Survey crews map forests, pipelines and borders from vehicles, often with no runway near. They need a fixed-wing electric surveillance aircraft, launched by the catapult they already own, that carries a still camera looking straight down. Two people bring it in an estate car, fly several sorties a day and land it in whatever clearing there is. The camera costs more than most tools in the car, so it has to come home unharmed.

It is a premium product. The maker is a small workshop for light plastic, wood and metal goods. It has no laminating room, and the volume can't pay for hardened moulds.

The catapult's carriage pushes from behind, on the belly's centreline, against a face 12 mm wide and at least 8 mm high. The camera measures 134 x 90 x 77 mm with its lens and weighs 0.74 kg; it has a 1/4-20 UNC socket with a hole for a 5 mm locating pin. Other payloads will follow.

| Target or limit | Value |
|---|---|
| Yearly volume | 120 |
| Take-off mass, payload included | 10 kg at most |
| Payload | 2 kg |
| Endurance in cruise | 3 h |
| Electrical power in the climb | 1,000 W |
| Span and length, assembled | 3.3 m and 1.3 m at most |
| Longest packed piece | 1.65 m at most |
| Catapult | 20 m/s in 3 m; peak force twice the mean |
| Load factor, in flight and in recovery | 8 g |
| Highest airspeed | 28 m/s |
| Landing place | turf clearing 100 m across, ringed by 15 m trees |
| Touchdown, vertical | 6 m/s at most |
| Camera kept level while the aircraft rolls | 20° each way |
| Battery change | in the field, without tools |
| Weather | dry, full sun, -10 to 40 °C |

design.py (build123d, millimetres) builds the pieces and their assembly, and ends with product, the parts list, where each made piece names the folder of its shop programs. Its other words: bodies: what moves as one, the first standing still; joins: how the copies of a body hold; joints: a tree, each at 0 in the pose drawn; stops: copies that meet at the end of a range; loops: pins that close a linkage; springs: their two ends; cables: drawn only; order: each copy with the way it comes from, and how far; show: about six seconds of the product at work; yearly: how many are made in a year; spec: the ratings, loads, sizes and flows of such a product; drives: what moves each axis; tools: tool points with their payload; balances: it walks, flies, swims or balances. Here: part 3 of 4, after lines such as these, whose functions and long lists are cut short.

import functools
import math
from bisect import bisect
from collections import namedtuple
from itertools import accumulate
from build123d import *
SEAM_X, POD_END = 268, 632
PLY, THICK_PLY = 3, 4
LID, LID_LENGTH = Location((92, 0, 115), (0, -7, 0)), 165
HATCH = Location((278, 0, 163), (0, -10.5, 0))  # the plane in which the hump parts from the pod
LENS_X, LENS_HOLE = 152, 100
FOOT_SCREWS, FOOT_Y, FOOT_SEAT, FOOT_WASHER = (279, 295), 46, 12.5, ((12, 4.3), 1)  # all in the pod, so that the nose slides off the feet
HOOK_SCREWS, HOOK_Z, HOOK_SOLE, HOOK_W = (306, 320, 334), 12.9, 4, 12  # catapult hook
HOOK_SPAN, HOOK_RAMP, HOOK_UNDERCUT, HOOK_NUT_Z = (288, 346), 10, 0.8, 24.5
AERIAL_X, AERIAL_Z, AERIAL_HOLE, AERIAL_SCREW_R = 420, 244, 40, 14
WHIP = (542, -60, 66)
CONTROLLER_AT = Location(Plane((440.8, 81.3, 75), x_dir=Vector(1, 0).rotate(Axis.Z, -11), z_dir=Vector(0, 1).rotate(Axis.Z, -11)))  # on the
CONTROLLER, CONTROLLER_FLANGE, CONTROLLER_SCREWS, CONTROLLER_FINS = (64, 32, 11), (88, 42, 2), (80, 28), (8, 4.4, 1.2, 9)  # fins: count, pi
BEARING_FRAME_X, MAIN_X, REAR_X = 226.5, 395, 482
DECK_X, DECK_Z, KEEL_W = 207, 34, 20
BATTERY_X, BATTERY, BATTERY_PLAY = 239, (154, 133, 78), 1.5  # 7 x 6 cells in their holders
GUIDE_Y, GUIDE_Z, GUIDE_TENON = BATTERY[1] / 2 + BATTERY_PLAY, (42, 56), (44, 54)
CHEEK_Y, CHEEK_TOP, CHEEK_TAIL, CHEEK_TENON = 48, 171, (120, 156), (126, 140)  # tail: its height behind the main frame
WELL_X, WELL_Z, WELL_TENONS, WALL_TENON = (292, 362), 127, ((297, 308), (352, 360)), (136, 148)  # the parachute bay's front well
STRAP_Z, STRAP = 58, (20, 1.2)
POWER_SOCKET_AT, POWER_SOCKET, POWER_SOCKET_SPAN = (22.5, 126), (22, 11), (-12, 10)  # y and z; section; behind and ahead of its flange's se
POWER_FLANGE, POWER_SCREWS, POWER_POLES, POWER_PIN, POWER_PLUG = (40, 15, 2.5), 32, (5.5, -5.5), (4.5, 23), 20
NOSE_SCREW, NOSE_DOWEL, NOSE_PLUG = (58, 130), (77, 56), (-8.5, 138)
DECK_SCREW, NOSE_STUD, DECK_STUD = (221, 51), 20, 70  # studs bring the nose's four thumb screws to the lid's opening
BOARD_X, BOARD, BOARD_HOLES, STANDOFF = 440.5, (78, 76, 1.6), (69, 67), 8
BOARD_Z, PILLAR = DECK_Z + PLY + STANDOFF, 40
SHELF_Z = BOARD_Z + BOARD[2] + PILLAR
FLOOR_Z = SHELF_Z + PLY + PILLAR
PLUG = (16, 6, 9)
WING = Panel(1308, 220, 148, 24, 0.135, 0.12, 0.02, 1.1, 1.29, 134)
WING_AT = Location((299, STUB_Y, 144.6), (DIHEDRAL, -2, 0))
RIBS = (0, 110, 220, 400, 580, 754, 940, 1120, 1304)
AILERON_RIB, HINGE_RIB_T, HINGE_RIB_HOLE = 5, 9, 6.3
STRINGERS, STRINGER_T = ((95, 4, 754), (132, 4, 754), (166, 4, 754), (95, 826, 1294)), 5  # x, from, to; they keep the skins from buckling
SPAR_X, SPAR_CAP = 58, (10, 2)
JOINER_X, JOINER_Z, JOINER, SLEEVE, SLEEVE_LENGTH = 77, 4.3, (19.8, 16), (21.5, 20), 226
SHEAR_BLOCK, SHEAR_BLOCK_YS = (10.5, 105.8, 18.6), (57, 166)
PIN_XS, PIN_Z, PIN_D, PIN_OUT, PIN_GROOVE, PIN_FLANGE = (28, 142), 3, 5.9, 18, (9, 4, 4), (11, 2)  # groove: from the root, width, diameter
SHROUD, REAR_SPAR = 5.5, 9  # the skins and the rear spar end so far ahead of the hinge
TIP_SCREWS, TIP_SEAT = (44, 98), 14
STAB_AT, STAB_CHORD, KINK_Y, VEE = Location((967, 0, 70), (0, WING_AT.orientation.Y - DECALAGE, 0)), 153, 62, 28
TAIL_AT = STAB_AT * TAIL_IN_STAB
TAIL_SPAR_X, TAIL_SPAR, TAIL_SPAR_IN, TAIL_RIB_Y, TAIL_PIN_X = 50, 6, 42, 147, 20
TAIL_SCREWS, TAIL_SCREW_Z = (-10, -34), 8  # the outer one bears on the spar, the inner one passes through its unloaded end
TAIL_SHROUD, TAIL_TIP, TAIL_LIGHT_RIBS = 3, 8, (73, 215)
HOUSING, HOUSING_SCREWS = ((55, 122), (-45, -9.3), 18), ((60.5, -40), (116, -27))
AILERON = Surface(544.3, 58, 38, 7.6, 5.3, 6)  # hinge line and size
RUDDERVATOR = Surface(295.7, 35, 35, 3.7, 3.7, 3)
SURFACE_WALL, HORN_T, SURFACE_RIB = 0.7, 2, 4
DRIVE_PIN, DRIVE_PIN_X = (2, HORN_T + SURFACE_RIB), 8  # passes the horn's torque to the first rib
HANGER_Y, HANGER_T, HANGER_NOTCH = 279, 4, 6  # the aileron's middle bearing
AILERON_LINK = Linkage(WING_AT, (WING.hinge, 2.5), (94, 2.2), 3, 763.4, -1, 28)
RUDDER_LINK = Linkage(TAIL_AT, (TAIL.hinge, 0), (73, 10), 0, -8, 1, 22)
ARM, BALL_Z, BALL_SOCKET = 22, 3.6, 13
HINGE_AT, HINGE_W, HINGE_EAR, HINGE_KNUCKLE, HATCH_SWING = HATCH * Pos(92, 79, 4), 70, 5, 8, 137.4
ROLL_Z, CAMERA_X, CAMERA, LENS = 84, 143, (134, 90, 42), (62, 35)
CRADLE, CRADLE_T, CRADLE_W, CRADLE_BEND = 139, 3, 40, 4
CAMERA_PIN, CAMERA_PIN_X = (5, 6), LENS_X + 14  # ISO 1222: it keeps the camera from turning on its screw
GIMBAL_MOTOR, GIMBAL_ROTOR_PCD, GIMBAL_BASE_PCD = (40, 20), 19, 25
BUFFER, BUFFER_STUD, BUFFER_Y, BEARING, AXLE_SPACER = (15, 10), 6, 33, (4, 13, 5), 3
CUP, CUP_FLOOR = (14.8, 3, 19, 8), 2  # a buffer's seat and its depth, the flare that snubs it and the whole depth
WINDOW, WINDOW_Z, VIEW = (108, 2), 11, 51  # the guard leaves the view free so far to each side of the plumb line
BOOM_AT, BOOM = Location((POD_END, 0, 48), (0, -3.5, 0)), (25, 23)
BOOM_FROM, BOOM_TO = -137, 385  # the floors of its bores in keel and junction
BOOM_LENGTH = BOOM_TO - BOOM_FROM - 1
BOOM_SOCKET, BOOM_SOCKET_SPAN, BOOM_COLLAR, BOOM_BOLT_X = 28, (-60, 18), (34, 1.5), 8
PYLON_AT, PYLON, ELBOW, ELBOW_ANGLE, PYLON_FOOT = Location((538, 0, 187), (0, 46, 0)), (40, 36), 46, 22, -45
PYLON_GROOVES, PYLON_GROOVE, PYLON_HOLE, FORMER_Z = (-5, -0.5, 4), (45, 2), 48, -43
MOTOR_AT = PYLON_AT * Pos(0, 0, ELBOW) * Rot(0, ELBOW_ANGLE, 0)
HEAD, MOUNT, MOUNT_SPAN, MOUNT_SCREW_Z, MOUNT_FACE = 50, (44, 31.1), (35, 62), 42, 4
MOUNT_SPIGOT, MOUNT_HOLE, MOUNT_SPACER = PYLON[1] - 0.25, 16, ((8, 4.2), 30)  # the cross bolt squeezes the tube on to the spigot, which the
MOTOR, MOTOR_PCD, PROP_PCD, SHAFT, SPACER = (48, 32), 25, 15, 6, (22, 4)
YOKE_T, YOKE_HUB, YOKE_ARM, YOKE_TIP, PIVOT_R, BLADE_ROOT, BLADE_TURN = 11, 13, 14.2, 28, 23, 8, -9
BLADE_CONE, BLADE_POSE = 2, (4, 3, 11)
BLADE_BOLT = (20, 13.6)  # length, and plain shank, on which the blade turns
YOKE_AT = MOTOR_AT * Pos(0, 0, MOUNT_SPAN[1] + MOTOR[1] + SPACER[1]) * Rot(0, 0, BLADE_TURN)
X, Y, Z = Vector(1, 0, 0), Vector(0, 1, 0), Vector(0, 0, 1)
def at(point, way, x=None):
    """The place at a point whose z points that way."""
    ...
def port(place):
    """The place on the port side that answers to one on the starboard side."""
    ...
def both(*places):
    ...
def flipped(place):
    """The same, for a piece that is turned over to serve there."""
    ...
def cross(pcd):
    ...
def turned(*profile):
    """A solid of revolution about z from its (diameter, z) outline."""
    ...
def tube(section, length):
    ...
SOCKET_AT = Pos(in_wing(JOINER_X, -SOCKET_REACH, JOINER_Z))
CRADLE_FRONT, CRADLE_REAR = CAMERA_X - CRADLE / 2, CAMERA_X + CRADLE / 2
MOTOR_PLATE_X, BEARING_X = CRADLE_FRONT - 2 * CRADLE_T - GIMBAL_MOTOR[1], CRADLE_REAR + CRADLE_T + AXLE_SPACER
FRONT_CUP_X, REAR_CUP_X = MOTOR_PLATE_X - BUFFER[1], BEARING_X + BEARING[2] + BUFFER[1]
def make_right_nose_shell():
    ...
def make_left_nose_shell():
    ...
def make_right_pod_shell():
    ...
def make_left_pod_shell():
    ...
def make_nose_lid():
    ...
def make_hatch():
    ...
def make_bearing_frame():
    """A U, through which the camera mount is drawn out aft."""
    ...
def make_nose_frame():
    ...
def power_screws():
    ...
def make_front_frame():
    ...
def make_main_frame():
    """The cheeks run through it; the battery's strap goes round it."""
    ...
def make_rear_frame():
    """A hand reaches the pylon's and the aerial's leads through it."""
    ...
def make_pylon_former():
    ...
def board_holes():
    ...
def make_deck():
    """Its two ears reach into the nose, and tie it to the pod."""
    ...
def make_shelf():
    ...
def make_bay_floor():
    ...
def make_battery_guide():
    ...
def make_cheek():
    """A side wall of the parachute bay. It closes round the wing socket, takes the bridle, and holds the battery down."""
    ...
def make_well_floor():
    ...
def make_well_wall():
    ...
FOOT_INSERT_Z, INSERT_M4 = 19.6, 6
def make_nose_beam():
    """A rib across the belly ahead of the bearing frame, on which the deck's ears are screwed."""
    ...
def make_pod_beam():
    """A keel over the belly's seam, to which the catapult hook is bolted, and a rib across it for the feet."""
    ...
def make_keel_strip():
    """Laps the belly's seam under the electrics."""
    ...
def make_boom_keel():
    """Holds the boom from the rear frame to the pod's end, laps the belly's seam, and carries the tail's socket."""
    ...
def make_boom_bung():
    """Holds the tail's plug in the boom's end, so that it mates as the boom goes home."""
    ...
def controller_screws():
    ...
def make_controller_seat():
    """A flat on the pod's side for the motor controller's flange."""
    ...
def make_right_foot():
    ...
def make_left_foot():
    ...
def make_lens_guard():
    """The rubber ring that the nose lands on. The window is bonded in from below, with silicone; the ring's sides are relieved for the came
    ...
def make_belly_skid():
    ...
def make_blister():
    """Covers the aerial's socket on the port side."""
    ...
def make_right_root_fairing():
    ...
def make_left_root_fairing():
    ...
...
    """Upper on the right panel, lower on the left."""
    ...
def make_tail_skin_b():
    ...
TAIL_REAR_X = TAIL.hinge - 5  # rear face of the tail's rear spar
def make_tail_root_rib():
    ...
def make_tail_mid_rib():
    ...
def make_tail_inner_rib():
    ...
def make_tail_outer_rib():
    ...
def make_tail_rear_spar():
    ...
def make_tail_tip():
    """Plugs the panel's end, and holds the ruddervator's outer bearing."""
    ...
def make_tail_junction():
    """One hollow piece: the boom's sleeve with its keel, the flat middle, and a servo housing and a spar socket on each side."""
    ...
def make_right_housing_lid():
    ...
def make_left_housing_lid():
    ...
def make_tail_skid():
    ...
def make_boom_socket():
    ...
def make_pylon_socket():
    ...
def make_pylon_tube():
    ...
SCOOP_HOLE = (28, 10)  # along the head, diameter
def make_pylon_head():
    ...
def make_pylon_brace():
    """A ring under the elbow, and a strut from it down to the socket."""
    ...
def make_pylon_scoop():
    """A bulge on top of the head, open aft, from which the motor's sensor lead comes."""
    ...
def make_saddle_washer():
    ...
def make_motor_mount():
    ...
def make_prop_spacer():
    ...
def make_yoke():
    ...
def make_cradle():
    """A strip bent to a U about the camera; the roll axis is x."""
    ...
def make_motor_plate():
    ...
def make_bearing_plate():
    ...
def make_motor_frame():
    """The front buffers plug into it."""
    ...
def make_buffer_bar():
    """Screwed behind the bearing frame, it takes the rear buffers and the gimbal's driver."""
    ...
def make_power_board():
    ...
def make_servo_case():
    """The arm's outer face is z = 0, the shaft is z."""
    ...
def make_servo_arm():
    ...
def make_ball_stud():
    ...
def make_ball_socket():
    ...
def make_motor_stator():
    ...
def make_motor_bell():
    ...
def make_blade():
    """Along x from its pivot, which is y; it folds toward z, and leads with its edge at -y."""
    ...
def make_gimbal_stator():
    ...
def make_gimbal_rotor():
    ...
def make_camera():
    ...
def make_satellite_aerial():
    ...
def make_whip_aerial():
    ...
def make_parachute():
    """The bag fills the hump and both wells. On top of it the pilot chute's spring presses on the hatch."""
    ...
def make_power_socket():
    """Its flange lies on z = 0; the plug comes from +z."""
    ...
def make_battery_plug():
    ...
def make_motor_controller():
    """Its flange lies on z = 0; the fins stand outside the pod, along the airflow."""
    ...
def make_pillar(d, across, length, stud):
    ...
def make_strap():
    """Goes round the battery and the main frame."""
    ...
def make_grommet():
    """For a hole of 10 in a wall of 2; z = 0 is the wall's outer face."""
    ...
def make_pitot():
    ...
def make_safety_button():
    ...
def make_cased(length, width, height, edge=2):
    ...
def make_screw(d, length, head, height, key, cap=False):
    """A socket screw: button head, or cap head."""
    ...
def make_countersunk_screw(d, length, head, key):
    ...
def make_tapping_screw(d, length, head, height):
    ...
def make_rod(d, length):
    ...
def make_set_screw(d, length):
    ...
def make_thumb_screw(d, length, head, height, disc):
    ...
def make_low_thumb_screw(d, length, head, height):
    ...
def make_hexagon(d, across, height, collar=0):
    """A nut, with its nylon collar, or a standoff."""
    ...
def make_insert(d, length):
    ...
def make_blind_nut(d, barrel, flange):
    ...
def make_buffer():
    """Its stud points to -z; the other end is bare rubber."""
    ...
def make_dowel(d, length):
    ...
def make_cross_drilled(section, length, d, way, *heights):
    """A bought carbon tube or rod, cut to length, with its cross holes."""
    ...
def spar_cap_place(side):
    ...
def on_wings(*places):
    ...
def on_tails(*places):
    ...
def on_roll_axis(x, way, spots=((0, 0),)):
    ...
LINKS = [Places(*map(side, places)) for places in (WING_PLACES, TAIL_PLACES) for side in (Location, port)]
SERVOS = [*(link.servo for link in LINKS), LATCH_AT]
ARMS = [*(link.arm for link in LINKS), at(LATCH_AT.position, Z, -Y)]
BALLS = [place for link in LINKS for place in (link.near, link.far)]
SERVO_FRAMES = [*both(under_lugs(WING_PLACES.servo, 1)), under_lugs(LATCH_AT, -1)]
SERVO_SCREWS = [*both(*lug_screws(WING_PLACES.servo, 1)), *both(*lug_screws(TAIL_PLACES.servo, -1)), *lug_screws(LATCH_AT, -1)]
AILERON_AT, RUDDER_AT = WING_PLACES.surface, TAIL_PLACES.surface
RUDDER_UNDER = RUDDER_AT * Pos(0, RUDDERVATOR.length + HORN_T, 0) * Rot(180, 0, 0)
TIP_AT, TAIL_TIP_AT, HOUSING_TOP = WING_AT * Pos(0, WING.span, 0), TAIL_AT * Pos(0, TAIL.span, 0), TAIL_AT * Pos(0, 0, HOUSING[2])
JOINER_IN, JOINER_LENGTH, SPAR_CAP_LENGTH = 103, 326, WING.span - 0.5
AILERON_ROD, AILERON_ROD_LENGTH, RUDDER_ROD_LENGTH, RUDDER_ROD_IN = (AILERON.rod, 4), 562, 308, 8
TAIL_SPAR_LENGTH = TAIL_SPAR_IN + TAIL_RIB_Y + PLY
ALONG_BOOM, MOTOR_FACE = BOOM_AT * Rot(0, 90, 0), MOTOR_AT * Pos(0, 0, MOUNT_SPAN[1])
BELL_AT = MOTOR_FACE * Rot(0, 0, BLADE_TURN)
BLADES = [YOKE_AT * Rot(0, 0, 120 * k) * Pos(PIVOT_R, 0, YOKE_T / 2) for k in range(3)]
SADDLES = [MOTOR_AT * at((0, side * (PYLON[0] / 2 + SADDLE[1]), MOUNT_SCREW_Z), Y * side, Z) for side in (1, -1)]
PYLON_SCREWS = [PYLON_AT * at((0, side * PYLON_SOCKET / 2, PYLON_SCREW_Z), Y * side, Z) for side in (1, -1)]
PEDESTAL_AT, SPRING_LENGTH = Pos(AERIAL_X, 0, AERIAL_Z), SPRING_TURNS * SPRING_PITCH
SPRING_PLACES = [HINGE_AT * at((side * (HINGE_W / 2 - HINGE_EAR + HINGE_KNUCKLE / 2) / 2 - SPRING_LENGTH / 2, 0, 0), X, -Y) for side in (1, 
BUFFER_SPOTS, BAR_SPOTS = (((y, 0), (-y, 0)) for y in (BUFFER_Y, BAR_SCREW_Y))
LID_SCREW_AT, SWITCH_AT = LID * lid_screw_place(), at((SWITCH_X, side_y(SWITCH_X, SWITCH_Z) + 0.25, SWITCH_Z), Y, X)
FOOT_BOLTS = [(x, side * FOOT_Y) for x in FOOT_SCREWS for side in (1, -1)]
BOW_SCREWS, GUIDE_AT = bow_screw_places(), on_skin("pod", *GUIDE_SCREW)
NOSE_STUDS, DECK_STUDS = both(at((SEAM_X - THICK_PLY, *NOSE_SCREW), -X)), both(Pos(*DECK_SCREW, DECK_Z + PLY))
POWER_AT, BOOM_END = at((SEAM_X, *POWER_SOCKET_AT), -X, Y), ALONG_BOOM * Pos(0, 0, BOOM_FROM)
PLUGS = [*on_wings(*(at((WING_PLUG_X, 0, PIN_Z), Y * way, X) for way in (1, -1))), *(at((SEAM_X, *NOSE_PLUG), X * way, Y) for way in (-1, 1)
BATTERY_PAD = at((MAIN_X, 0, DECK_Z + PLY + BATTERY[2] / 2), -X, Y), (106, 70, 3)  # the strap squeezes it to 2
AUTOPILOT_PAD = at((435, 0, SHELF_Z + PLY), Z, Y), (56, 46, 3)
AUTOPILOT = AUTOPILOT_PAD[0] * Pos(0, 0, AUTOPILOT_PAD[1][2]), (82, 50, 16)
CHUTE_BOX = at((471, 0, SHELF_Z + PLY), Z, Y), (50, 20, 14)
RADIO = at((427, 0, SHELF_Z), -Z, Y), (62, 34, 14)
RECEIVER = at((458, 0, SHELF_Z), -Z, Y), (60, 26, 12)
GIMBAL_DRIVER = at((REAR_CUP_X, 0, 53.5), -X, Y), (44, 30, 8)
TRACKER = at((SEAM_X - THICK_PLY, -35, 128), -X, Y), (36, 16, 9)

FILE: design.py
if __name__ == "__main__":
    button = functools.cache(lambda d, length: make_screw(d, length, *{3: (5.7, 1.65, 2), 4: (7.6, 2.2, 2.5)}[d]))
    cap_screw = functools.cache(lambda length: make_screw(3, length, 5.5, 3, 2.5, cap=True))
    small_screw, lock_nut, m3_insert, m4_insert = make_tapping_screw(2.2, 6.5, 4.2, 1.83), make_hexagon(3, 5.5, 2.4, 1.6), make_insert(3, 5), make_insert(4, INSERT_M4)
    m4_nut, m3_blind_nut = make_hexagon(4, 7, 3.2, 1.8), make_blind_nut(3, 4.3, 10)
    servo_case, servo_arm, ball_stud, ball_socket, blade = make_servo_case(), make_servo_arm(), make_ball_stud(), make_ball_socket(), make_blade()
    rib_at = lambda k: on_wings(Pos(0, RIBS[k] + rib_thickness(k) / 2, 0))
    stringer_at = lambda k: on_wings(Pos(STRINGERS[k][0], 0, 0) * Rot(0, 0, 90))
    aileron_rib_at = lambda k: both(AILERON_AT * Pos(0, rib_stations(AILERON)[k] + SURFACE_RIB / 2, 0))
    assembly = Compound(children=[
        Location() * make_right_pod_shell(),  # Right pod shell-1
        Location() * make_left_pod_shell(),  # Left pod shell-1
        Pos(SEAM_X, 0, 0) * make_front_frame(),  # Front frame-1
        Pos(MAIN_X, 0, 0) * make_main_frame(),  # Main frame-1
        Pos(REAR_X, 0, 0) * make_rear_frame(),  # Rear frame-1
        Location() * make_boom_keel(),  # Boom keel-1

        Location() * make_keel_strip(),  # Keel strip-1
        PYLON_AT * Pos(0, 0, FORMER_Z) * make_pylon_former(),  # Pylon former-1
        Pos(0, 0, DECK_Z) * make_deck(),  # Deck-1
        Pos(0, 0, SHELF_Z) * make_shelf(),  # Shelf-1
        *[place * make_cheek() for place in both(Pos(0, CHEEK_Y, 0))],  # Cheek
        *[place * make_battery_guide() for place in both(Pos(0, GUIDE_Y + PLY / 2, 0))],  # Battery guide
        Pos(0, 0, WELL_Z) * make_well_floor(),  # Well floor-1
        Pos(WELL_X[0], 0, 0) * make_well_wall(),  # Well wall-1
        Pos(0, 0, FLOOR_Z) * make_bay_floor(),  # Bay floor-1
        *[Pos(x, y, FLOOR_Z + PLY) * button(3, 8) for x, y in board_holes()],  # Floor screw
        Location() * make_pod_beam(),  # Pod beam-1
        SOCKET_AT * make_wing_socket(),  # Wing socket-1
        WING_AT * make_right_wing_stub(),  # Right wing stub-1
        port(WING_AT) * make_left_wing_stub(),  # Left wing stub-1
        Location() * make_right_root_fairing(),  # Right root fairing-1
        Location() * make_left_root_fairing(),  # Left root fairing-1
        Location() * make_right_foot(),  # Right foot-1
        Location() * make_left_foot(),  # Left foot-1
        Location() * make_belly_skid(),  # Belly skid-1
        Location() * make_catapult_hook(),  # Catapult hook-1
        *[at((x, 0, HOOK_SOLE + 0.05), -Z) * make_countersunk_screw(4, 25, 8.96, 2.5) for x in HOOK_SCREWS],  # Hook screw
        *[Pos(x, 0, HOOK_NUT_Z) * make_hexagon(4, 7, 3.2) for x in HOOK_SCREWS],  # Hook nut
        *[at((x, y, FOOT_SEAT), -Z) * tube(*FOOT_WASHER) for x, y in FOOT_BOLTS],  # Foot washer
        *[at((x, y, FOOT_SEAT - FOOT_WASHER[1]), -Z) * button(4, 16) for x, y in FOOT_BOLTS],  # Belly screw
        *[at((x, y, FOOT_INSERT_Z), -Z) * m4_insert for x, y in FOOT_BOLTS],  # Belly insert
        Location() * make_blister(),  # Blister-1
        Pos(WHIP) * make_whip_aerial(),  # Whip aerial-1
        at(Vector(WHIP) - X * 1.4, -X) * make_hexagon(6.35, 8, 2),  # Aerial nut-1
        SWITCH_AT * make_pitot(),  # Pitot-1
        port(SWITCH_AT) * make_safety_button(),  # Safety button-1
        *[place * make_hexagon(12, 14, 2) for place in both(SWITCH_AT * at((0, 0, -2), -Z))],  # Panel nut
        Pos(BATTERY_X + BATTERY[0] / 2, 0, DECK_Z + PLY) * make_cased(*BATTERY, 5),  # Battery-1
        BATTERY_PAD[0] * make_cased(*BATTERY_PAD[1]),  # Battery pad-1
        POWER_AT * make_power_socket(),  # Power socket-1
        *[POWER_AT * Pos(x, 0, POWER_SOCKET_SPAN[0] - 2) * make_dowel(*POWER_PIN) for x in POWER_POLES],  # Power contact
        *[at((SEAM_X - POWER_FLANGE[2], y, z), -X) * button(3, 12) for y, z in power_screws()],  # Socket screw
        *[at((SEAM_X + THICK_PLY, y, z), X) * lock_nut for y, z in power_screws()],  # Socket nut
        POWER_AT * make_battery_plug(),  # Battery plug-1
        Pos(0, 0, STRAP_Z) * make_strap(),  # Battery strap-1
        Pos(BOARD_X, 0, BOARD_Z) * make_power_board(),  # Power board-1
        *[Pos(x, y, DECK_Z + PLY) * make_hexagon(3, 5.5, STANDOFF) for x, y in board_holes()],  # Standoff
        *[at((x, y, DECK_Z), -Z) * button(3, 6) for x, y in board_holes()],  # Deck screw
        *[Pos(x, y, z - PILLAR) * make_pillar(3, 5.5, PILLAR, 6) for z in (SHELF_Z, FLOOR_Z) for x, y in board_holes()],  # Pillar
        AUTOPILOT_PAD[0] * make_cased(*AUTOPILOT_PAD[1]),  # Autopilot pad-1
        AUTOPILOT[0] * make_cased(*AUTOPILOT[1], 5),  # Autopilot-1
        RECEIVER[0] * make_cased(*RECEIVER[1]),  # Satellite receiver-1
        CONTROLLER_AT * make_controller_seat(),  # Controller seat-1
        *[CONTROLLER_AT * Pos(x, y, 0) * m3_insert for x, y in controller_screws()],  # Controller insert
        CONTROLLER_AT * make_motor_controller(),  # Motor controller-1
        *[CONTROLLER_AT * Pos(x, y, CONTROLLER_FLANGE[2]) * button(3, 6) for x, y in controller_screws()],  # Controller screw
        RADIO[0] * make_cased(*RADIO[1]),  # Radio-1
        CHUTE_BOX[0] * make_cased(*CHUTE_BOX[1]),  # Parachute controller-1
        *[place * make_cased(*PLUG, 0) for place in PLUGS[::2]],  # Harness plug
        *[place * make_cased(*PLUG, 0) for place in PLUGS[1::2]],  # Harness socket
        # Nose
        Location() * make_right_nose_shell(),  # Right nose shell-1
        Location() * make_left_nose_shell(),  # Left nose shell-1
        Pos(SEAM_X - THICK_PLY, 0, 0) * make_nose_frame(),  # Nose frame-1
        Location() * make_motor_frame(),  # Motor frame-1
        Pos(BEARING_FRAME_X, 0, 0) * make_bearing_frame(),  # Bearing frame-1
        Location() * make_nose_beam(),  # Nose beam-1
        *[place * Pos(0, 0, -PLY) * m4_insert for place in DECK_STUDS],  # Deck insert
        LID * make_nose_lid(),  # Nose lid-1
        LID * make_lid_tongue(),  # Lid tongue-1
        Location() * make_lid_bow(),  # Lid bow-1
        *[place * small_screw for place in BOW_SCREWS],  # Bow screw
        Location() * make_lid_sill(),  # Lid sill-1
        LID_SCREW_AT * Pos(0, 0, -2) * m3_insert,  # Lid insert-1
        LID_SCREW_AT * make_low_thumb_screw(3, 10, 12, 2.5),  # Lid screw-1
        *[place * make_pillar(4, 7, NOSE_STUD, 10) for place in NOSE_STUDS],  # Nose stud
        *[place * make_pillar(4, 7, DECK_STUD, 10) for place in DECK_STUDS],  # Deck stud
        *[place * Pos(0, 0, length) * make_thumb_screw(4, 10, 16, 9.5, 3.5) for places, length in ((NOSE_STUDS, NOSE_STUD), (DECK_STUDS, DECK_STUD)) for place in places],  # Nose screw
        *[place * make_blind_nut(4, 5.5, 13) for place in both(at((SEAM_X + THICK_PLY, *NOSE_SCREW), X))],  # Nose nut
        *[place * make_dowel(4, 10) for place in both(at((SEAM_X + THICK_PLY, *NOSE_DOWEL), -X))],  # Nose dowel
        Pos(LENS_X, 0, 0) * make_lens_guard(),  # Lens guard-1
        Pos(LENS_X, 0, WINDOW_Z) * turned((0, 0), (WINDOW[0], 0), WINDOW, (0, WINDOW[1])),  # Window-1
        GIMBAL_DRIVER[0] * make_cased(*GIMBAL_DRIVER[1]),  # Gimbal driver-1
        TRACKER[0] * make_cased(*TRACKER[1]),  # Tracker-1
        # Camera mount
        Pos(MOTOR_PLATE_X, 0, ROLL_Z) * make_motor_plate(),  # Motor plate-1
        Pos(BEARING_X, 0, ROLL_Z) * make_bearing_plate(),  # Bearing plate-1
        *[place * make_buffer() for x, way in ((MOTOR_PLATE_X, -1), (BEARING_X + BEARING[2], 1)) for place in on_roll_axis(x, way, BUFFER_SPOTS)],  # Buffer
        Location() * make_buffer_bar(),  # Buffer bar-1
        *[place * button(3, 10) for place in on_roll_axis(REAR_CUP_X + CUP_FLOOR, 1, BAR_SPOTS)],  # Buffer screw
        *[place * m3_blind_nut for place in on_roll_axis(BEARING_FRAME_X, -1, BAR_SPOTS)],  # Buffer nut
        *[place * button(3, 6) for place in on_roll_axis(MOTOR_PLATE_X, -1, cross(GIMBAL_BASE_PCD))],  # Motor plate screw
        *[place * make_gimbal_stator() for place in on_roll_axis(MOTOR_PLATE_X + CRADLE_T, 1)],  # Gimbal stator
        *[place * make_gimbal_rotor() for place in on_roll_axis(MOTOR_PLATE_X + CRADLE_T, 1)],  # Gimbal rotor
        Pos(CAMERA_X, 0, ROLL_Z) * make_cradle(),  # Cradle-1
        *[place * button(3, 6) for place in on_roll_axis(CRADLE_FRONT, 1, cross(GIMBAL_ROTOR_PCD))],  # Cradle screw
        *[place * button(4, 20) for place in on_roll_axis(CRADLE_REAR, -1)],  # Axle screw
        *[place * tube((6.5, 4.2), AXLE_SPACER) for place in on_roll_axis(BEARING_X, -1)],  # Axle spacer
        *[place * tube((6.9, BEARING[0]), BEARING[2]) for place in on_roll_axis(BEARING_X, 1)],  # Inner ring
        *[place * tube((BEARING[1], 7), BEARING[2]) for place in on_roll_axis(BEARING_X, 1)],  # Outer ring
        *[place * tube((6.5, 4.2), 0.5) for place in on_roll_axis(BEARING_X + BEARING[2], 1)],  # Axle shim
        *[place * m4_nut for place in on_roll_axis(BEARING_X + BEARING[2] + 0.5, 1)],  # Axle nut
        Pos(CAMERA_X, 0, ROLL_Z) * make_camera(),  # Camera-1
        at((LENS_X, CAMERA[1] / 2 + CRADLE_T, ROLL_Z), Y) * make_screw(6.35, 8, 11, 3.3, 4),  # Camera screw-1
        at((CAMERA_PIN_X, CAMERA[1] / 2 + CRADLE_T, ROLL_Z), -Y) * make_dowel(*CAMERA_PIN),  # Camera pin-1
        # Parachute and its hatch
        Location() * make_parachute(),  # Parachute-1
        HATCH * make_hatch(),  # Hatch-1
        Location() * make_latch_keeper(),  # Latch keeper-1
        HATCH * make_hatch_bow(),  # Hatch bow-1
        GUIDE_AT * make_hatch_guide(),  # Hatch guide-1
        GUIDE_AT * small_screw,  # Guide screw-1
        PEDESTAL_AT * make_aerial_pedestal(),  # Aerial pedestal-1
        PEDESTAL_AT * make_satellite_aerial(),  # Satellite aerial-1
        *[PEDESTAL_AT * Rot(0, 0, 120 * k) * at((AERIAL_SCREW_R, 0, -3.5), -Z) * button(3, 8) for k in range(3)],  # Aerial screw
        HINGE_AT * make_hinge_base(),  # Hinge base-1
        HINGE_AT * make_hinge_leaf(),  # Hinge leaf-1
        HINGE_AT * at((-HINGE_W / 2, 0, 0), X) * make_dowel(3, HINGE_W),  # Hinge pin-1
        *[place * make_hatch_spring() for place in SPRING_PLACES],  # Hatch spring
        # Wings
        WING_AT * make_right_upper_skin(),  # Right upper skin-1
        WING_AT * make_right_lower_skin(),  # Right lower skin-1
        WING_AT * make_right_outer_upper_skin(),  # Right outer upper skin-1
        WING_AT * make_right_outer_lower_skin(),  # Right outer lower skin-1
        port(WING_AT) * make_left_upper_skin(),  # Left upper skin-1
        port(WING_AT) * make_left_lower_skin(),  # Left lower skin-1
        port(WING_AT) * make_left_outer_upper_skin(),  # Left outer upper skin-1
        port(WING_AT) * make_left_outer_lower_skin(),  # Left outer lower skin-1
        *[place * make_spar_web() for place in on_wings(Pos(SPAR_X, 0, 0) * Rot(0, 0, 90))],  # Spar web
        *[place * make_cased(*SPAR_CAP, SPAR_CAP_LENGTH, 0) for place in both(spar_cap_place(1), spar_cap_place(-1))],  # Spar cap
        *[place * make_rear_spar() for place in on_wings(Pos(WING.hinge - REAR_SPAR - PLY / 2, 0, 0) * Rot(0, 0, 90))],  # Rear spar
        *[place * make_root_rib() for place in rib_at(0)],  # Root rib
        *[place * make_rib_a() for place in rib_at(1)],  # Rib A
        *[place * make_rib_b() for place in rib_at(2)],  # Rib B
        *[place * make_rib_c() for place in rib_at(3)],  # Rib C
        *[place * make_rib_d() for place in rib_at(4)],  # Rib D
        *[place * make_hinge_rib() for place in rib_at(5)],  # Hinge rib
        *[place * make_rib_e() for place in rib_at(6)],  # Rib E
        *[place * make_rib_f() for place in rib_at(7)],  # Rib F
        *[place * make_tip_rib() for place in rib_at(8)],  # Tip rib
        *[place * make_front_stringer() for place in stringer_at(0)],  # Front stringer
        *[place * make_middle_stringer() for place in stringer_at(1)],  # Middle stringer
        *[place * make_rear_stringer() for place in stringer_at(2)],  # Rear stringer
        *[place * make_outer_stringer() for place in stringer_at(3)],  # Outer stringer
        *[place * make_shear_block() for place in on_wings(*(Pos(JOINER_X, y, JOINER_Z) for y in SHEAR_BLOCK_YS))],  # Shear block
        *[place * tube(SLEEVE, SLEEVE_LENGTH) for place in on_wings(at((JOINER_X, 0, JOINER_Z), Y))],  # Joiner sleeve
        *[place * tube(JOINER, JOINER_LENGTH) for place in on_wings(at((JOINER_X, -JOINER_IN, JOINER_Z), Y))],  # Joiner
        *[place * make_wing_pin() for place in on_wings(*(at((x, 0, PIN_Z), -Y) for x in PIN_XS))],  # Wing pin
        *[place * m3_insert for place in on_wings(*(Pos(x, -PIN_GROOVE[0], PIN_Z + 9.5) for x in PIN_XS))],  # Lock insert
        *[place * make_set_screw(3, 8) for place in on_wings(*(Pos(x, -PIN_GROOVE[0], PIN_Z + PIN_GROOVE[2] / 2 + 8) for x in PIN_XS))],  # Wing lock screw
        TIP_AT * make_right_wing_tip(),  # Right wing tip-1
        port(TIP_AT) * make_left_wing_tip(),  # Left wing tip-1
        *[place * cap_screw(20) for place in on_wings(*(at((x, WING.span + TIP_SEAT, AILERON_LINK.hinge[1]), Y) for x in TIP_SCREWS))],  # Tip screw
        *[place * m3_blind_nut for place in on_wings(*(at((x, RIBS[-1], AILERON_LINK.hinge[1]), -Y) for x in TIP_SCREWS))],  # Tip nut
        WING_AT * make_right_servo_cover(),  # Right servo cover-1
        port(WING_AT) * make_left_servo_cover(),  # Left servo cover-1
        *[place * make_aileron_skin_a() for place in (AILERON_AT, flipped(AILERON_AT))],  # Aileron skin A
        *[place * make_aileron_skin_b() for place in (AILERON_AT, flipped(AILERON_AT))],  # Aileron skin B
        *[place * make_aileron_root_rib() for place in aileron_rib_at(0)],  # Aileron root rib
        *[place * make_aileron_mid_rib() for place in aileron_rib_at(1)],  # Aileron mid rib
        *[place * make_aileron_tip_rib() for place in aileron_rib_at(2)],  # Aileron tip rib
        *[place * make_aileron_hanger() for place in on_wings(Pos(WING.hinge, AILERON_LINK.y + HANGER_Y, AILERON_LINK.hinge[1]))],  # Aileron hanger
        *[place * make_aileron_horn() for place in both(AILERON_AT * Pos(0, HORN_T / 2, 0))],  # Aileron horn
        *[place * tube(AILERON_ROD, AILERON_ROD_LENGTH) for place in both(AILERON_AT * at((0, RIBS[AILERON_RIB] - AILERON_LINK.y, 0), Y))],  # Aileron tube
        # Servos and linkages: ailerons, ruddervators, latch
        *[place * servo_case for place in SERVOS],  # Servo
        *[place * servo_arm for place in ARMS],  # Servo arm
        *[place * make_servo_frame() for place in SERVO_FRAMES],  # Servo frame
        *[place * small_screw for place in SERVO_SCREWS],  # Servo screw
        *[place * ball_stud for place in BALLS],  # Ball stud
        *[place * ball_socket for place in BALLS],  # Ball socket
        *[link.rod * make_rod(2, AILERON_LINK.rod) for link in LINKS[:2]],  # Aileron pushrod
        *[link.rod * make_rod(2, RUDDER_LINK.rod) for link in LINKS[2:]],  # Ruddervator pushrod
        *[place * at((BALL_SOCKET, 0, BALL_Z), X, Y) * make_hexagon(2, 4, 1.6) for place in BALLS],  # Jam nut
        *[place * make_dowel(*DRIVE_PIN) for surface in (AILERON_AT, RUDDER_AT) for place in both(surface * at((DRIVE_PIN_X, 0, 0), Y))],  # Drive pin
        # Boom and tail
        ALONG_BOOM * make_boom_socket(),  # Boom socket-1
        BOOM_END * make_cross_drilled(BOOM, BOOM_LENGTH, 3.2, Y, BOOM_BOLT_X - BOOM_FROM),  # Boom-1
        BOOM_END * make_boom_bung(),  # Boom bung-1
        BOOM_AT * at((BOOM_BOLT_X, -BOOM_COLLAR[0] / 2, 0), -Y) * cap_screw(40),  # Boom bolt-1
        BOOM_AT * at((BOOM_BOLT_X, BOOM_COLLAR[0] / 2, 0), Y) * lock_nut,  # Boom nut-1
        STAB_AT * make_tail_junction(),  # Tail junction-1
        BOOM_AT * make_tail_skid(),  # Tail skid-1
        HOUSING_TOP * make_right_housing_lid(),  # Right housing lid-1
        port(HOUSING_TOP) * make_left_housing_lid(),  # Left housing lid-1
        *[place * small_screw for place in both(*(HOUSING_TOP * Pos(x, y, 2) for x, y in HOUSING_SCREWS))],  # Housing screw
        *[place * make_tail_skin_a() for place in (TAIL_AT, flipped(TAIL_AT))],  # Tail skin A
        *[place * make_tail_skin_b() for place in (TAIL_AT, flipped(TAIL_AT))],  # Tail skin B
        *[place * make_tail_root_rib() for place in on_tails(Pos(0, PLY / 2, 0))],  # Tail root rib
        *[place * make_tail_mid_rib() for place in on_tails(Pos(0, TAIL_RIB_Y + PLY / 2, 0))],  # Tail mid rib
        *[place * make_tail_inner_rib() for place in on_tails(Pos(0, TAIL_LIGHT_RIBS[0] + PLY / 2, 0))],  # Tail inner rib
        *[place * make_tail_outer_rib() for place in on_tails(Pos(0, TAIL_LIGHT_RIBS[1] + PLY / 2, 0))],  # Tail outer rib
        *[place * make_tail_rear_spar() for place in on_tails(Pos(TAIL_REAR_X - PLY / 2, 0, 0) * Rot(0, 0, 90))],  # Tail rear spar
        *[place * make_cross_drilled((TAIL_SPAR, 0), TAIL_SPAR_LENGTH, 3.2, X, TAIL_SPAR_IN + TAIL_SCREWS[1]) for place in on_tails(at((TAIL_SPAR_X, -TAIL_SPAR_IN, 0), Y, Z))],  # Tail spar
        *[place * make_dowel(3, 16) for place in on_tails(at((TAIL_PIN_X, -11.5, 0), Y))],  # Tail pin
        *[place * make_insert(3, 4) for place in on_tails(*(Pos(TAIL_SPAR_X, y, TAIL_SCREW_Z) for y in TAIL_SCREWS))],  # Tail insert
        *[place * button(3, 6) for place in on_tails(Pos(TAIL_SPAR_X, TAIL_SCREWS[0], TAIL_SPAR / 2 + 6))],  # Tail clamp screw
        *[place * button(3, 10) for place in on_tails(Pos(TAIL_SPAR_X, TAIL_SCREWS[1], TAIL_SCREW_Z))],  # Tail screw
        *[place * make_tail_tip() for place in (TAIL_TIP_AT, flipped(TAIL_TIP_AT))],  # Tail tip
        *[place * make_ruddervator_skin() for place in (RUDDER_AT, RUDDER_UNDER, flipped(RUDDER_UNDER), flipped(RUDDER_AT))],  # Ruddervator skin
        *[place * make_ruddervator_rib() for place in both(*(RUDDER_AT * Pos(0, y + SURFACE_RIB / 2, 0) for y in rib_stations(RUDDERVATOR)))],  # Ruddervator rib
        *[place * make_ruddervator_horn() for place in both(RUDDER_AT * Pos(0, HORN_T / 2, 0))],  # Ruddervator horn
        *[place * make_dowel(RUDDERVATOR.rod, RUDDER_ROD_LENGTH) for place in both(RUDDER_AT * at((0, -RUDDER_ROD_IN, 0), Y))],  # Ruddervator shaft
        # Pylon and propeller
        PYLON_AT * make_pylon_socket(),  # Pylon socket-1
        PYLON_AT * make_pylon_tube(),  # Pylon tube-1
        MOTOR_AT * make_pylon_head(),  # Pylon head-1
        PYLON_AT * make_pylon_brace(),  # Pylon brace-1
        MOTOR_AT * make_pylon_scoop(),  # Pylon scoop-1
        MOTOR_AT * at((0.5 - PYLON[0] / 2, 0, SCOOP_HOLE[0]), -X) * make_grommet(),  # Grommet-1
        PYLON_SCREWS[1] * make_screw(4, 55, 7, 4, 3, cap=True),  # Pylon bolt-1
        PYLON_SCREWS[0] * m4_nut,  # Pylon nut-1

        MOTOR_AT * make_motor_mount(),  # Motor mount-1
        MOTOR_AT * at((0, -MOUNT_SPACER[1] / 2, MOUNT_SCREW_Z), Y) * tube(*MOUNT_SPACER),  # Mount spacer-1
        *[place * make_saddle_washer() for place in SADDLES],  # Saddle washer
        SADDLES[1] * make_screw(4, 50, 7, 4, 3, cap=True),  # Mount bolt-1
        SADDLES[0] * m4_nut,  # Mount nut-1
        MOTOR_FACE * make_motor_stator(),  # Motor stator-1
        BELL_AT * make_motor_bell(),  # Motor bell-1
        *[MOTOR_FACE * at((x, y, -MOUNT_FACE), -Z) * cap_screw(8) for x, y in cross(MOTOR_PCD)],  # Motor screw
        BELL_AT * Pos(0, 0, MOTOR[1]) * make_prop_spacer(),  # Propeller spacer-1
        YOKE_AT * make_yoke(),  # Yoke-1
        *[YOKE_AT * Pos(x, y, YOKE_T) * cap_screw(20) for x, y in cross(PROP_PCD)],  # Yoke screw
        *[place * Rot(0, -pose, 0) * blade for place, pose in zip(BLADES, BLADE_POSE)],  # Blade
        *[place * at((0, YOKE_ARM / 2, 0), Y) * cap_screw(BLADE_BOLT[0]) for place in BLADES],  # Blade bolt
        *[place * at((0, -YOKE_ARM / 2, 0), -Y) * lock_nut for place in BLADES],  # Blade nut
    ])


# ======== The product

GREY, BLACK, BLACK_PAINT, BLACK_ALLOY = "#b0b2ae paint", "#1d1e1d plastic", "#1d1e1d paint", "#222324 anodised aluminium"
ALLOY, SHEET = "aluminium 6061-T6", "aluminium 5052-H32"
SIDES, SURFACES = ("Right", "Left"), ("right aileron", "left aileron", "right ruddervator", "left ruddervator")
RIB_NAMES = ("Root rib", "Rib A", "Rib B", "Rib C", "Rib D", "Hinge rib", "Rib E", "Rib F", "Tip rib")
TAIL_RIB_NAMES = ("Tail root rib", "Tail inner rib", "Tail mid rib", "Tail outer rib")
STRINGER_NAMES = ("Front stringer", "Middle stringer", "Rear stringer", "Outer stringer")


def made(material, finish, *names):
    """A name that starts with ± stands for a right and a left piece."""
    names = [side + name[1:] if name[0] == "±" else name for name in names for side in SIDES[: 1 + (name[0] == "±")]]
    return {name: {"folder": name.lower().replace(" ", "_"), "material": material, "finish": finish} for name in names}


def unit(what, grams, finish=BLACK, material="ABS", **more):
    return {"bought": what, "grams": grams, "finish": finish, "material": material, **more}


def carbon(what, area, length):
    return unit(f"carbon fibre {what} x {length:g}", round(area * length * 1.55e-3, 1), "#1a1a1a plastic", "carbon fibre")


def carbon_tube(section, length, more=""):
    return carbon(f"tube{more} {section[0]:g}/{section[1]:g}", math.pi / 4 * (section[0] ** 2 - section[1] ** 2), length)


def thread(d, start, stop, male=False, pitch=None):
    return {"male": male, "d": d, "pitch": pitch or {2: 0.4, 3: 0.5, 4: 0.7}[d], "from": list(start), "to": list(stop)}


def tapped(pcd, start, stop):
    return [thread(3, (x, y, start), (x, y, stop)) for x, y in cross(pcd)]


def n(name, *numbers):
    return [f"{name}-{k}" for k in numbers or (1,)]


def upto(name, count):
    return n(name, *range(1, count + 1))


def share(name, side, count):
    """One side's copies of a piece that each side has count of."""
    return n(name, *range(side * count + 1, (side + 1) * count + 1))


def xyz(point):
    return [round(v, 4) for v in (point.position if isinstance(point, Location) else Vector(point))]


def facing(place, local=Z):
    return (place * Pos(local)).position - place.position


def sided(place, side):
    """Where a starboard place lies on side 0 (starboard) or 1 (port)."""
    return (port(place) if side else place).position


def outward(place, side, local):
    return sided(place * Pos(local), side) - sided(place, side)


def bond(first, *others, how="glue"):
    return [[a, b, how] for a in first for group in others for b in group]


def pairs(first, second, how="glue"):
    return [[a, b, how] for a, b in zip(first, second)]


def put(names, source=None, travel=30, **more):
    return {"put": list(names), **({"from": xyz(source), "travel": travel} if source is not None else {}), **more}


def each(names, places, travel=30, local=Z):
    """Screws and the like, each along its own axis."""
    return [put([name], facing(place, local), travel) for name, place in zip(names, places)]


def group(name, steps, source, travel):
    return [{"group": name, "steps": steps}, put(["@" + name], source, travel)]


def hinge(name, on, place, axis, span=None, **more):
    return {"name": name, "type": "hinge", "on": on, "moves": name, "at": xyz(place), "axis": xyz(axis), **({"range": list(span)} if span else {}), **more}


SERVO_NAME = "digital wing servo 30 x 10 x 28, 6.5 V 1 A, metal gears, 0.5 N m, with 22 mm arm"
MOTOR_NAME = "brushless outrunner motor 48 x 32, 22 V 1000 W 50 A (65 A for 30 s), 380 rpm/V"
GIMBAL_NAME = "brushless gimbal motor 40 x 20 with magnetic encoder, 12 V 1.5 A, 0.3 N m peak"
POWER_NAME = "flanged anti-spark socket, 2 poles, 90 A"
LINK_NAME, PLUG_NAME = "ball link M2, 4 mm ball", "keyed plug and socket, 10 poles, 3 A"
PIECES = {
    **made("ASA", GREY, "± pod shell", "± nose shell", "Nose lid", "Hatch", "± upper skin", "± lower skin", "Aileron skin A", "Aileron skin B", "Tail skin A", "Tail skin B", "Ruddervator skin", "± wing stub"),
    **made("ASA", GREY, "± outer upper skin", "± outer lower skin", "Tail junction", "Controller seat"),
    **made("ASA", BLACK, "Nose beam", "Pod beam", "Keel strip", "Boom keel", "Boom bung", "Motor frame", "Buffer bar", "Lid sill", "Servo frame", "Shear block", "± wing tip", "Hatch bow"),
    **made("plywood", "birch", "Front frame", "Main frame", "Rear frame", "Pylon former", "Deck", "Shelf", "Cheek", "Battery guide", "Well floor", "Well wall", "Bay floor", "Nose frame", "Bearing frame"),
    **made("plywood", "birch", *RIB_NAMES, "Spar web", "Rear spar", *TAIL_RIB_NAMES, "Tail rear spar"),
    **made("plywood", GREY, "Hinge rib"),  # it shows beside the aileron
    **made("foam", "#d9d4b8 foam", *STRINGER_NAMES),
    **made("rubber CR", "#1d1e1d rubber", "± foot", "Lens guard", "Belly skid", "Tail skid"),  # 80 Shore A
    **made("resin", BLACK_PAINT, "Left root fairing", "± housing lid", "Pylon brace"),
    **made("resin", BLACK, "Aileron root rib", "Aileron mid rib", "Aileron tip rib", "Aileron hanger", "Ruddervator rib", "Lid tongue", "Lid bow", "Latch keeper", "Hatch guide"),
    **made("resin", GREY, "Right root fairing", "Blister", "Aerial pedestal", "Hinge base", "Hinge leaf", "± servo cover", "Tail tip"),
    **made("resin", "#c4c6c8 paint", "Pylon scoop"),
    **made(SHEET, BLACK_ALLOY, "Aileron horn", "Ruddervator horn"),
    **made(SHEET, "aluminium", "Cradle", "Motor plate"),
    **made(ALLOY, "aluminium", "Bearing plate", "Wing socket", "Wing pin", "Boom socket", "Pylon tube", "Pylon head", "Motor mount", "Propeller spacer", "Yoke"),
    **made(ALLOY, BLACK_ALLOY, "Pylon socket", "Saddle washer", "Catapult hook"),
    **made("spring steel", "blackened steel", "Hatch spring"),
    **made("FR4", "green", "Power board"),
    **{name: {"bought": size} for size, names in {
        "ISO7380 M3x6": ("Deck screw", "Motor plate screw", "Cradle screw", "Controller screw", "Tail clamp screw"),
        "ISO7380 M3x8": ("Floor screw", "Aerial screw"),
        "ISO7380 M3x10": ("Buffer screw", "Tail screw"),
        "ISO7380 M3x12": ("Socket screw",),
        "ISO10642 M4x25": ("Hook screw",),
        "ISO4032 M4": ("Hook nut",),
        "ISO4762 M4x50": ("Mount bolt",),
        "ISO4762 M4x55": ("Pylon bolt",),
        "ISO7380 M4x16": ("Belly screw",),
        "ISO7380 M4x20": ("Axle screw",),
        "ISO4762 M3x8": ("Motor screw",),
        "ISO4762 M3x20": ("Tip screw", "Yoke screw"),
        "ISO4762 M3x40": ("Boom bolt",),
        "ISO4026 M3x8": ("Wing lock screw",),
        "ISO10511 M3": ("Boom nut", "Blade nut", "Socket nut"),
        "ISO4032 M2": ("Jam nut",),
        "ISO10511 M4": ("Axle nut", "Pylon nut", "Mount nut"),
        "TAPPING 2.2x6.5": ("Servo screw", "Housing screw", "Bow screw", "Guide screw"),
        "INSERT M3x4": ("Tail insert",),
        "INSERT M3x5": ("Lid insert", "Lock insert", "Controller insert"),
        f"INSERT M4x{INSERT_M4}": ("Belly insert", "Deck insert"),
        "ISO2338 3x16": ("Tail pin",),
        f"ISO2338 3x{HINGE_W}": ("Hinge pin",),
        "ISO2338 2x6": ("Drive pin",),
        "ISO2338 5x6": ("Camera pin",),
        "ISO2338 4x10": ("Nose dowel",),
        f"ROD M2x{AILERON_LINK.rod}": ("Aileron pushrod",),
        f"ROD M2x{RUDDER_LINK.rod}": ("Ruddervator pushrod",),
        "BEARING 624": ("Inner ring", "Outer ring"),
    }.items() for name in names},
    "Nose screw": unit("knurled thumb screw M4 x 10, with collar and locking patch, head 16 x 9.5", 8.5, "stainless steel", "stainless steel 304", threads=[thread(4, (0, 0, 0), (0, 0, -10), True)]),
    "Lid screw": unit("knurled thumb screw M3 x 10, low, head 12 x 2.5", 2.7, "stainless steel", "stainless steel 304", threads=[thread(3, (0, 0, 0), (0, 0, -10), True)]),
    **{name: unit(f"aluminium pillar M4 x {length}, male and female", round(0.11 * length, 1), "aluminium", ALLOY, threads=[thread(4, (0, 0, 0), (0, 0, -10), True), thread(4, (0, 0, length), (0, 0, length - 11))]) for name, length in (("Nose stud", NOSE_STUD), ("Deck stud", DECK_STUD))},
    "Blade bolt": unit(f"propeller blade bolt M3 x {BLADE_BOLT[0]}, plain shank {BLADE_BOLT[1]}, 12.9", 1.5, "blackened steel", "alloy steel 42CrMo4", threads=[thread(3, (0, 0, -BLADE_BOLT[1]), (0, 0, -BLADE_BOLT[0]), True)]),
    "Foot washer": unit("large washer ISO7093 M4, 12 x 1", 0.8, "zinc steel", "mild steel S235"),
    "Mount spacer": unit("aluminium spacer 8 x 4.2 x 30", 3, "aluminium", ALLOY),
    "Camera screw": unit("camera screw 1/4-20 UNC x 8", 3.7, "stainless steel", "stainless steel 304", threads=[thread(6.35, (0, 0, 0), (0, 0, -8), True, 1.27)]),
    "Nose nut": unit("flanged blind nut M4", 1, "zinc steel", "mild steel S235", threads=[thread(4, (0, 0, 0.8), (0, 0, 0.2 - THICK_PLY))]),
    **{name: unit("flanged blind nut M3", 0.6, "zinc steel", "mild steel S235", threads=[thread(3, (0, 0, 0.8), (0, 0, 0.2 - THICK_PLY))]) for name in ("Tip nut", "Buffer nut")},
    "Aerial nut": unit("SMA nut 1/4-36 UNS", 0.4, "brass", "brass C360", threads=[thread(6.35, (0, 0, 0), (0, 0, 2), pitch=0.706)]),
    "Standoff": unit("brass pillar M3 x 8, tapped through", 1.3, "brass", "brass C360", threads=[thread(3, (0, 0, 0), (0, 0, STANDOFF))]),
    "Axle spacer": unit("spacer 6.5 x 4.2 x 3", 0.2, "aluminium", ALLOY),
    "Axle shim": unit("shim washer 6.5 x 4.2 x 0.5", 0.1, "stainless steel", "stainless steel 304"),
    "Buffer": unit(f"rubber buffer {BUFFER[0]} x {BUFFER[1]}, one stud M4 x {BUFFER_STUD}", 4.5, "black rubber", "rubber NR", threads=[thread(4, (0, 0, 0), (0, 0, -BUFFER_STUD), True)]),
    "Spar cap": carbon(f"strip {SPAR_CAP[0]} x {SPAR_CAP[1]}", math.prod(SPAR_CAP), SPAR_CAP_LENGTH),
    "Joiner": carbon_tube(JOINER, JOINER_LENGTH),
    "Joiner sleeve": carbon_tube(SLEEVE, SLEEVE_LENGTH),
    "Aileron tube": carbon_tube(AILERON_ROD, AILERON_ROD_LENGTH),
    "Tail spar": carbon(f"rod, cross-drilled, {TAIL_SPAR}", math.pi / 4 * TAIL_SPAR**2, TAIL_SPAR_LENGTH),
    "Boom": {**carbon_tube(BOOM, BOOM_LENGTH, ", cross-drilled, painted,"), "finish": GREY},
    "Ruddervator shaft": carbon(f"rod {RUDDERVATOR.rod}", math.pi / 4 * RUDDERVATOR.rod**2, RUDDER_ROD_LENGTH),
    "Servo": unit(SERVO_NAME, 21.5),
    "Servo arm": unit(SERVO_NAME, 1.5, BLACK_ALLOY, ALLOY, threads=[thread(2, (ARM, 0, 0), (ARM, 0, -HORN_T))]),
    "Ball stud": unit(LINK_NAME, 0.5, "blackened steel", "steel C45", threads=[thread(2, (0, 0, 0), (0, 0, -HORN_T), True)]),
    "Ball socket": unit(LINK_NAME, 0.3, BLACK, "PA6", threads=[thread(2, (BALL_SOCKET, 0, BALL_Z), (4.5, 0, BALL_Z))]),
    "Motor stator": unit(MOTOR_NAME, 140, "aluminium", ALLOY, threads=tapped(MOTOR_PCD, 0, 5)),
    "Motor bell": unit(MOTOR_NAME, 95, BLACK_ALLOY, ALLOY, threads=tapped(PROP_PCD, MOTOR[1], MOTOR[1] - 6)),
    "Blade": unit("folding pusher propeller blade 14 x 11, carbon fibre, root 8 on a 3 mm pivot", 13, "#202120 plastic", "carbon fibre"),
    "Gimbal stator": unit(GIMBAL_NAME, 48, BLACK_ALLOY, ALLOY, threads=tapped(GIMBAL_BASE_PCD, 0, 4)),
    "Gimbal rotor": unit(GIMBAL_NAME, 32, BLACK_ALLOY, ALLOY, threads=tapped(GIMBAL_ROTOR_PCD, GIMBAL_MOTOR[1], GIMBAL_MOTOR[1] - 4)),
    "Camera": unit("still camera, 102 megapixels, with lens, 12 V 6 W", 735, threads=[thread(6.35, (LENS_X - CAMERA_X, CAMERA[1] / 2, 0), (LENS_X - CAMERA_X, CAMERA[1] / 2 - 6.5, 0), pitch=1.27)]),
    "Window": unit(f"optical window {WINDOW[0]} x {WINDOW[1]}", 46, "clear", "glass"),
    "Battery": unit("lithium-ion battery pack 6S7P 21700, 21.6 V 35 Ah, with 80 A protection board, thermistor, balancer and 10 AWG leads", 3100, "#2b4f8f plastic", "PVC"),
    "Power socket": unit(POWER_NAME, 6, "#d8b41e plastic", "PA6"),
    "Power contact": unit(POWER_NAME, 3, "brass", "brass C360"),
    "Battery plug": unit("anti-spark plug, 2 poles, 90 A", 9, "#d8b41e plastic", "PA6"),
    "Autopilot pad": unit("self-adhesive damping foam pad 56 x 46 x 3", 1, "black foam", "foam"),
    "Pillar": unit(f"aluminium pillar M3 x {PILLAR}, male and female", 2.7, "aluminium", ALLOY, threads=[thread(3, (0, 0, 0), (0, 0, -6), True), thread(3, (0, 0, PILLAR), (0, 0, PILLAR - 11))]),
    "Grommet": unit("grommet for a 10 hole in a 2 wall, bore 6", 0.5, "black rubber", "rubber EPDM"),
    "Panel nut": unit("panel nut M12 x 0.75", 1, "brass", "brass C360", threads=[thread(12, (0, 0, 0), (0, 0, 2), pitch=0.75)]),
    "Battery pad": unit("self-adhesive foam pad 106 x 70 x 3", 2, "black foam", "foam"),
    "Battery strap": unit("hook-and-loop cinch strap 20 wide, 600 N", 12, "black fabric", "fabric"),
    "Parachute": unit("parachute 2.3 m, packed in its bag of 1.4 l, with a bridle of four legs and a pilot chute on a 15 N spring", 470, "#2a2c2a fabric", "fabric"),
    "Autopilot": unit("autopilot with inertial sensors and barometer, 5 V 2.5 W", 75),
    "Satellite receiver": unit("multi-band satellite receiver, 5 V 1 W", 35),
    "Motor controller": unit("brushless motor controller with brake, sealed, with a finned flange, 25 V 80 A", 110, "aluminium", ALLOY),
    "Radio": unit("telemetry radio, 9 to 30 V 4 W", 55, "aluminium", ALLOY),
    "Parachute controller": unit("parachute controller with its own protected cell, 6.5 V 0.3 W", 30),
    "Gimbal driver": unit("gimbal motor driver with inertial sensor and serial port, 9 to 26 V 24 W", 18),
    "Tracker": unit("position tracker, 5 V 0.3 W", 12),
    "Pitot": unit("pitot probe with airspeed sensor, 5 V 0.05 W", 14, "aluminium", ALLOY, threads=[thread(12, (0, 0, 0), (0, 0, -10), True, 0.75)]),
    "Safety button": unit("sealed safety push button 12 mm, 5 V 0.1 A", 6, threads=[thread(12, (0, 0, 0), (0, 0, -10), True, 0.75)]),
    "Satellite aerial": unit("multi-band helical satellite aerial with a compass in its base, 5 V 0.2 W", 60, "#2c2d2c plastic", threads=[thread(3, (x, y, 0), (x, y, 6)) for x, y, _ in (xyz(Rot(0, 0, 120 * k) * Pos(AERIAL_SCREW_R, 0, 0)) for k in range(3))]),
    "Whip aerial": unit("whip aerial with elbow and SMA bulkhead socket", 22, threads=[thread(6.35, (0, 0, 0), (-6, 0, 0), True, 0.706)]),
    "Harness plug": unit(PLUG_NAME + ": plug", 1.5, "#2f7d46 plastic", "PA6"),
    "Harness socket": unit(PLUG_NAME + ": socket", 1.5, "#2f7d46 plastic", "PA6"),
}
for name, t in (("Motor plate", CRADLE_T), ("Bearing plate", BEARING[2])):
    PIECES[name]["threads"] = [thread(4, (0, y, 0), (t, y, 0)) for y, _ in BUFFER_SPOTS]
for name in ("Aileron horn", "Ruddervator horn"):
    PIECES[name]["threads"] = [thread(2, (0, -HORN_T / 2, -ARM), (0, HORN_T / 2, -ARM))]

# ---- Bodies
AILERON_PARTS = ("Aileron tube", "Aileron horn", "Aileron root rib", "Aileron mid rib", "Aileron tip rib", "Aileron skin A", "Aileron skin B")
PUSHRODS = upto("Aileron pushrod", 2) + upto("Ruddervator pushrod", 2)
BODIES = {
    "airframe": [],
    "propeller": ["Motor bell-1", "Propeller spacer-1", "Yoke-1", *upto("Yoke screw", 4), *upto("Blade bolt", 3), *upto("Blade nut", 3)],
    **{f"blade {k}": n("Blade", k) for k in (1, 2, 3)},
    "camera roll": ["Cradle-1", "Gimbal rotor-1", *upto("Cradle screw", 4), "Axle screw-1", "Axle spacer-1", "Inner ring-1", "Axle shim-1", "Axle nut-1", "Camera-1", "Camera screw-1", "Camera pin-1"],
    "hatch": ["Hatch-1", "Latch keeper-1", "Hatch bow-1", "Aerial pedestal-1", "Satellite aerial-1", *upto("Aerial screw", 3), "Hinge leaf-1"],
    "latch": ["Servo arm-5"],
}
for k, name in enumerate(SURFACES):
    s = k % 2
    parts = [f"{part}-{s + 1}" for part in AILERON_PARTS] if k < 2 else [*n("Ruddervator shaft", s + 1), *n("Ruddervator horn", s + 1), *share("Ruddervator rib", s, 3), *share("Ruddervator skin", s, 2)]
    BODIES |= {name: parts + n("Ball stud", 2 * k + 2) + n("Drive pin", k + 1), f"{name} servo": n("Servo arm", k + 1) + n("Ball stud", 2 * k + 1), f"{name} rod": [PUSHRODS[k], *share("Jam nut", k, 2), *share("Ball socket", k, 2)]}

# ---- Joins
# Pressed inserts are knurled and set hot. Screws in metal have a lock nut or thread-locking compound, and so has the bearing's seat
POD_SHELLS, NOSE_SHELLS = (["Right pod shell-1", "Left pod shell-1"], ["Right nose shell-1", "Left nose shell-1"])
JOINS = [
    *bond(POD_SHELLS, *map(n, ("Front frame", "Main frame", "Rear frame", "Pod beam", "Boom keel", "Pylon former", "Belly skid"))),
    *bond(NOSE_SHELLS, *map(n, ("Nose frame", "Motor frame", "Bearing frame", "Nose beam", "Lens guard"))),
    [*POD_SHELLS, "glue"],
    [*NOSE_SHELLS, "glue"],
    *bond(n("Nose frame"), n("Lid sill")),
    *bond(n("Keel strip"), n("Main frame"), n("Rear frame")),
    *bond(n("Bearing frame"), n("Nose beam"), upto("Buffer nut", 2)),
    *bond(n("Deck"), *map(n, ("Front frame", "Main frame", "Rear frame", "Pod beam"))),
    *bond(upto("Battery guide", 2), n("Front frame"), n("Main frame")),
    *bond(n("Autopilot pad"), n("Shelf"), n("Autopilot")),
    *bond(upto("Cheek", 2), *map(n, ("Front frame", "Main frame", "Rear frame", "Wing socket", "Well floor", "Well wall"))),
    *bond(n("Main frame"), n("Pod beam"), n("Battery pad")),
    *bond(n("Cheek", 2), n("Servo frame", 3)),
    # These units hold by self-adhesive hook-and-loop tape, and pull off
    *pairs(("Satellite receiver-1", "Parachute controller-1", "Radio-1", "Gimbal driver-1", "Tracker-1"), ("Shelf-1", "Shelf-1", "Shelf-1", "Buffer bar-1", "Nose frame-1")),
    *bond(n("Boom keel"), n("Rear frame"), n("Boom socket"), n("Harness socket", 4)),
    *bond(n("Boom bung"), n("Boom"), n("Harness plug", 4)),
    *bond(n("Pylon socket"), n("Pylon former"), POD_SHELLS),
    *bond(n("Pylon tube"), n("Pylon head"), how="weld"),
    *pairs(("Pylon brace-1", "Pylon scoop-1", "Blister-1", "Pitot-1", "Safety button-1"), ("Pylon tube-1", "Pylon head-1", POD_SHELLS[1], *POD_SHELLS)),  # pitot and button are bedded in sealant under their nuts
    *pairs(("Lid tongue-1", "Camera pin-1", "Harness plug-3", "Harness socket-3"), ("Nose lid-1", "Cradle-1", "Nose frame-1", "Front frame-1")),
    *bond(n("Front frame"), n("Pod beam"), upto("Nose dowel", 2), upto("Nose nut", 2)),
    *bond(POD_SHELLS[:1], n("Controller seat"), n("Hinge base")),
    *bond(n("Hinge base"), n("Hinge pin"), n("Right wing stub")),
    *bond(n("Nose beam"), upto("Deck insert", 2), how="press"),
    *bond(n("Pod beam"), upto("Belly insert", 4), how="press"),
    *bond(n("Controller seat"), upto("Controller insert", 4), how="press"),
    *pairs(upto("Buffer", 4), ["Motor frame-1"] * 2 + ["Buffer bar-1"] * 2, "press"),
    *bond(n("Battery plug"), upto("Power contact", 2), how="press"),
    ["Window-1", "Lens guard-1", "glue"],
    ["Grommet-1", "Pylon head-1", "snap"],
    ["Lid insert-1", "Lid sill-1", "press"],
    ["Outer ring-1", "Bearing plate-1", "press"],
    *bond(n("Battery strap"), n("Battery"), n("Main frame"), how="tie"),
    *bond(n("Parachute"), n("Bay floor"), n("Well floor"), how="rests"),
    *bond(n("Hatch"), *map(n, ("Latch keeper", "Hatch bow", "Aerial pedestal", "Hinge leaf"))),
    *bond(n("Hatch bow"), n("Latch keeper")),
    *bond(n("Tail junction"), n("Boom"), n("Tail skid")),
    *bond(n("Tail junction"), upto("Tail insert", 4), how="press"),
]
for s, side in enumerate(SIDES):
    one = lambda *names: [f"{name}-{s + 1}" for name in names]
    own = lambda *names: [f"{side} {name}-1" for name in names]
    inner_skins, outer_skins = own("upper skin", "lower skin"), own("outer upper skin", "outer lower skin")
    tail_skins, aileron_skins, rudder_skins = one("Tail skin A", "Tail skin B"), one("Aileron skin A", "Aileron skin B"), share("Ruddervator skin", s, 2)
    JOINS += [
        *bond(own("pod shell"), own("wing stub", "root fairing")),
        *bond(own("wing stub"), n("Wing socket"), one("Harness socket")),
        *bond(own("wing stub"), share("Lock insert", s, 2), how="press"),
        *bond(inner_skins, one(*RIB_NAMES[: AILERON_RIB + 1], *STRINGER_NAMES[:3])),
        *bond(outer_skins, one(*RIB_NAMES[AILERON_RIB:], "Rear spar", "Outer stringer")),
        *pairs(inner_skins + outer_skins, share("Spar cap", s, 2) * 2),
        *bond(one("Spar web"), one(*RIB_NAMES, "Servo frame"), share("Spar cap", s, 2)),
        *bond(one("Rear spar"), one("Hinge rib", "Rib E", "Rib F", "Tip rib", "Aileron hanger")),
        *bond(one("Joiner sleeve"), one(*RIB_NAMES[:3], "Joiner")),
        *bond(share("Shear block", s, 2), one("Spar web", "Joiner sleeve", "Rib A")),
        *bond(one("Root rib"), share("Wing pin", s, 2), one("Harness plug")),
        *bond(one("Tip rib"), share("Tip nut", s, 2)),
        *bond(own("servo cover"), own("lower skin", "outer lower skin")),  # taped on
        *bond(one("Aileron tube"), one(*AILERON_PARTS[1:5])),
        *bond(aileron_skins, one(*AILERON_PARTS[2:5])),
        *bond(tail_skins, one(*TAIL_RIB_NAMES, "Tail rear spar", "Tail tip")),
        *bond(one("Tail rear spar"), one(*TAIL_RIB_NAMES)),
        *bond(one("Tail spar"), one(*TAIL_RIB_NAMES[:3])),
        *bond(one("Tail root rib"), one("Tail pin")),
        *bond(one("Ruddervator shaft"), one("Ruddervator horn"), share("Ruddervator rib", s, 3)),
        *bond(one("Drive pin"), one("Aileron horn", "Aileron root rib")),
        *bond(n("Drive pin", s + 3), one("Ruddervator horn"), share("Ruddervator rib", s, 3)[:1]),
        *bond(rudder_skins, share("Ruddervator rib", s, 3)),
        *([*skins, "glue"] for skins in (inner_skins, outer_skins, aileron_skins, tail_skins, rudder_skins)),
    ]

# ---- Joints and drives
THROWS = ((-20, 15), (-20, 15), (-20, 20), (-20, 20))  # trailing edge down is positive
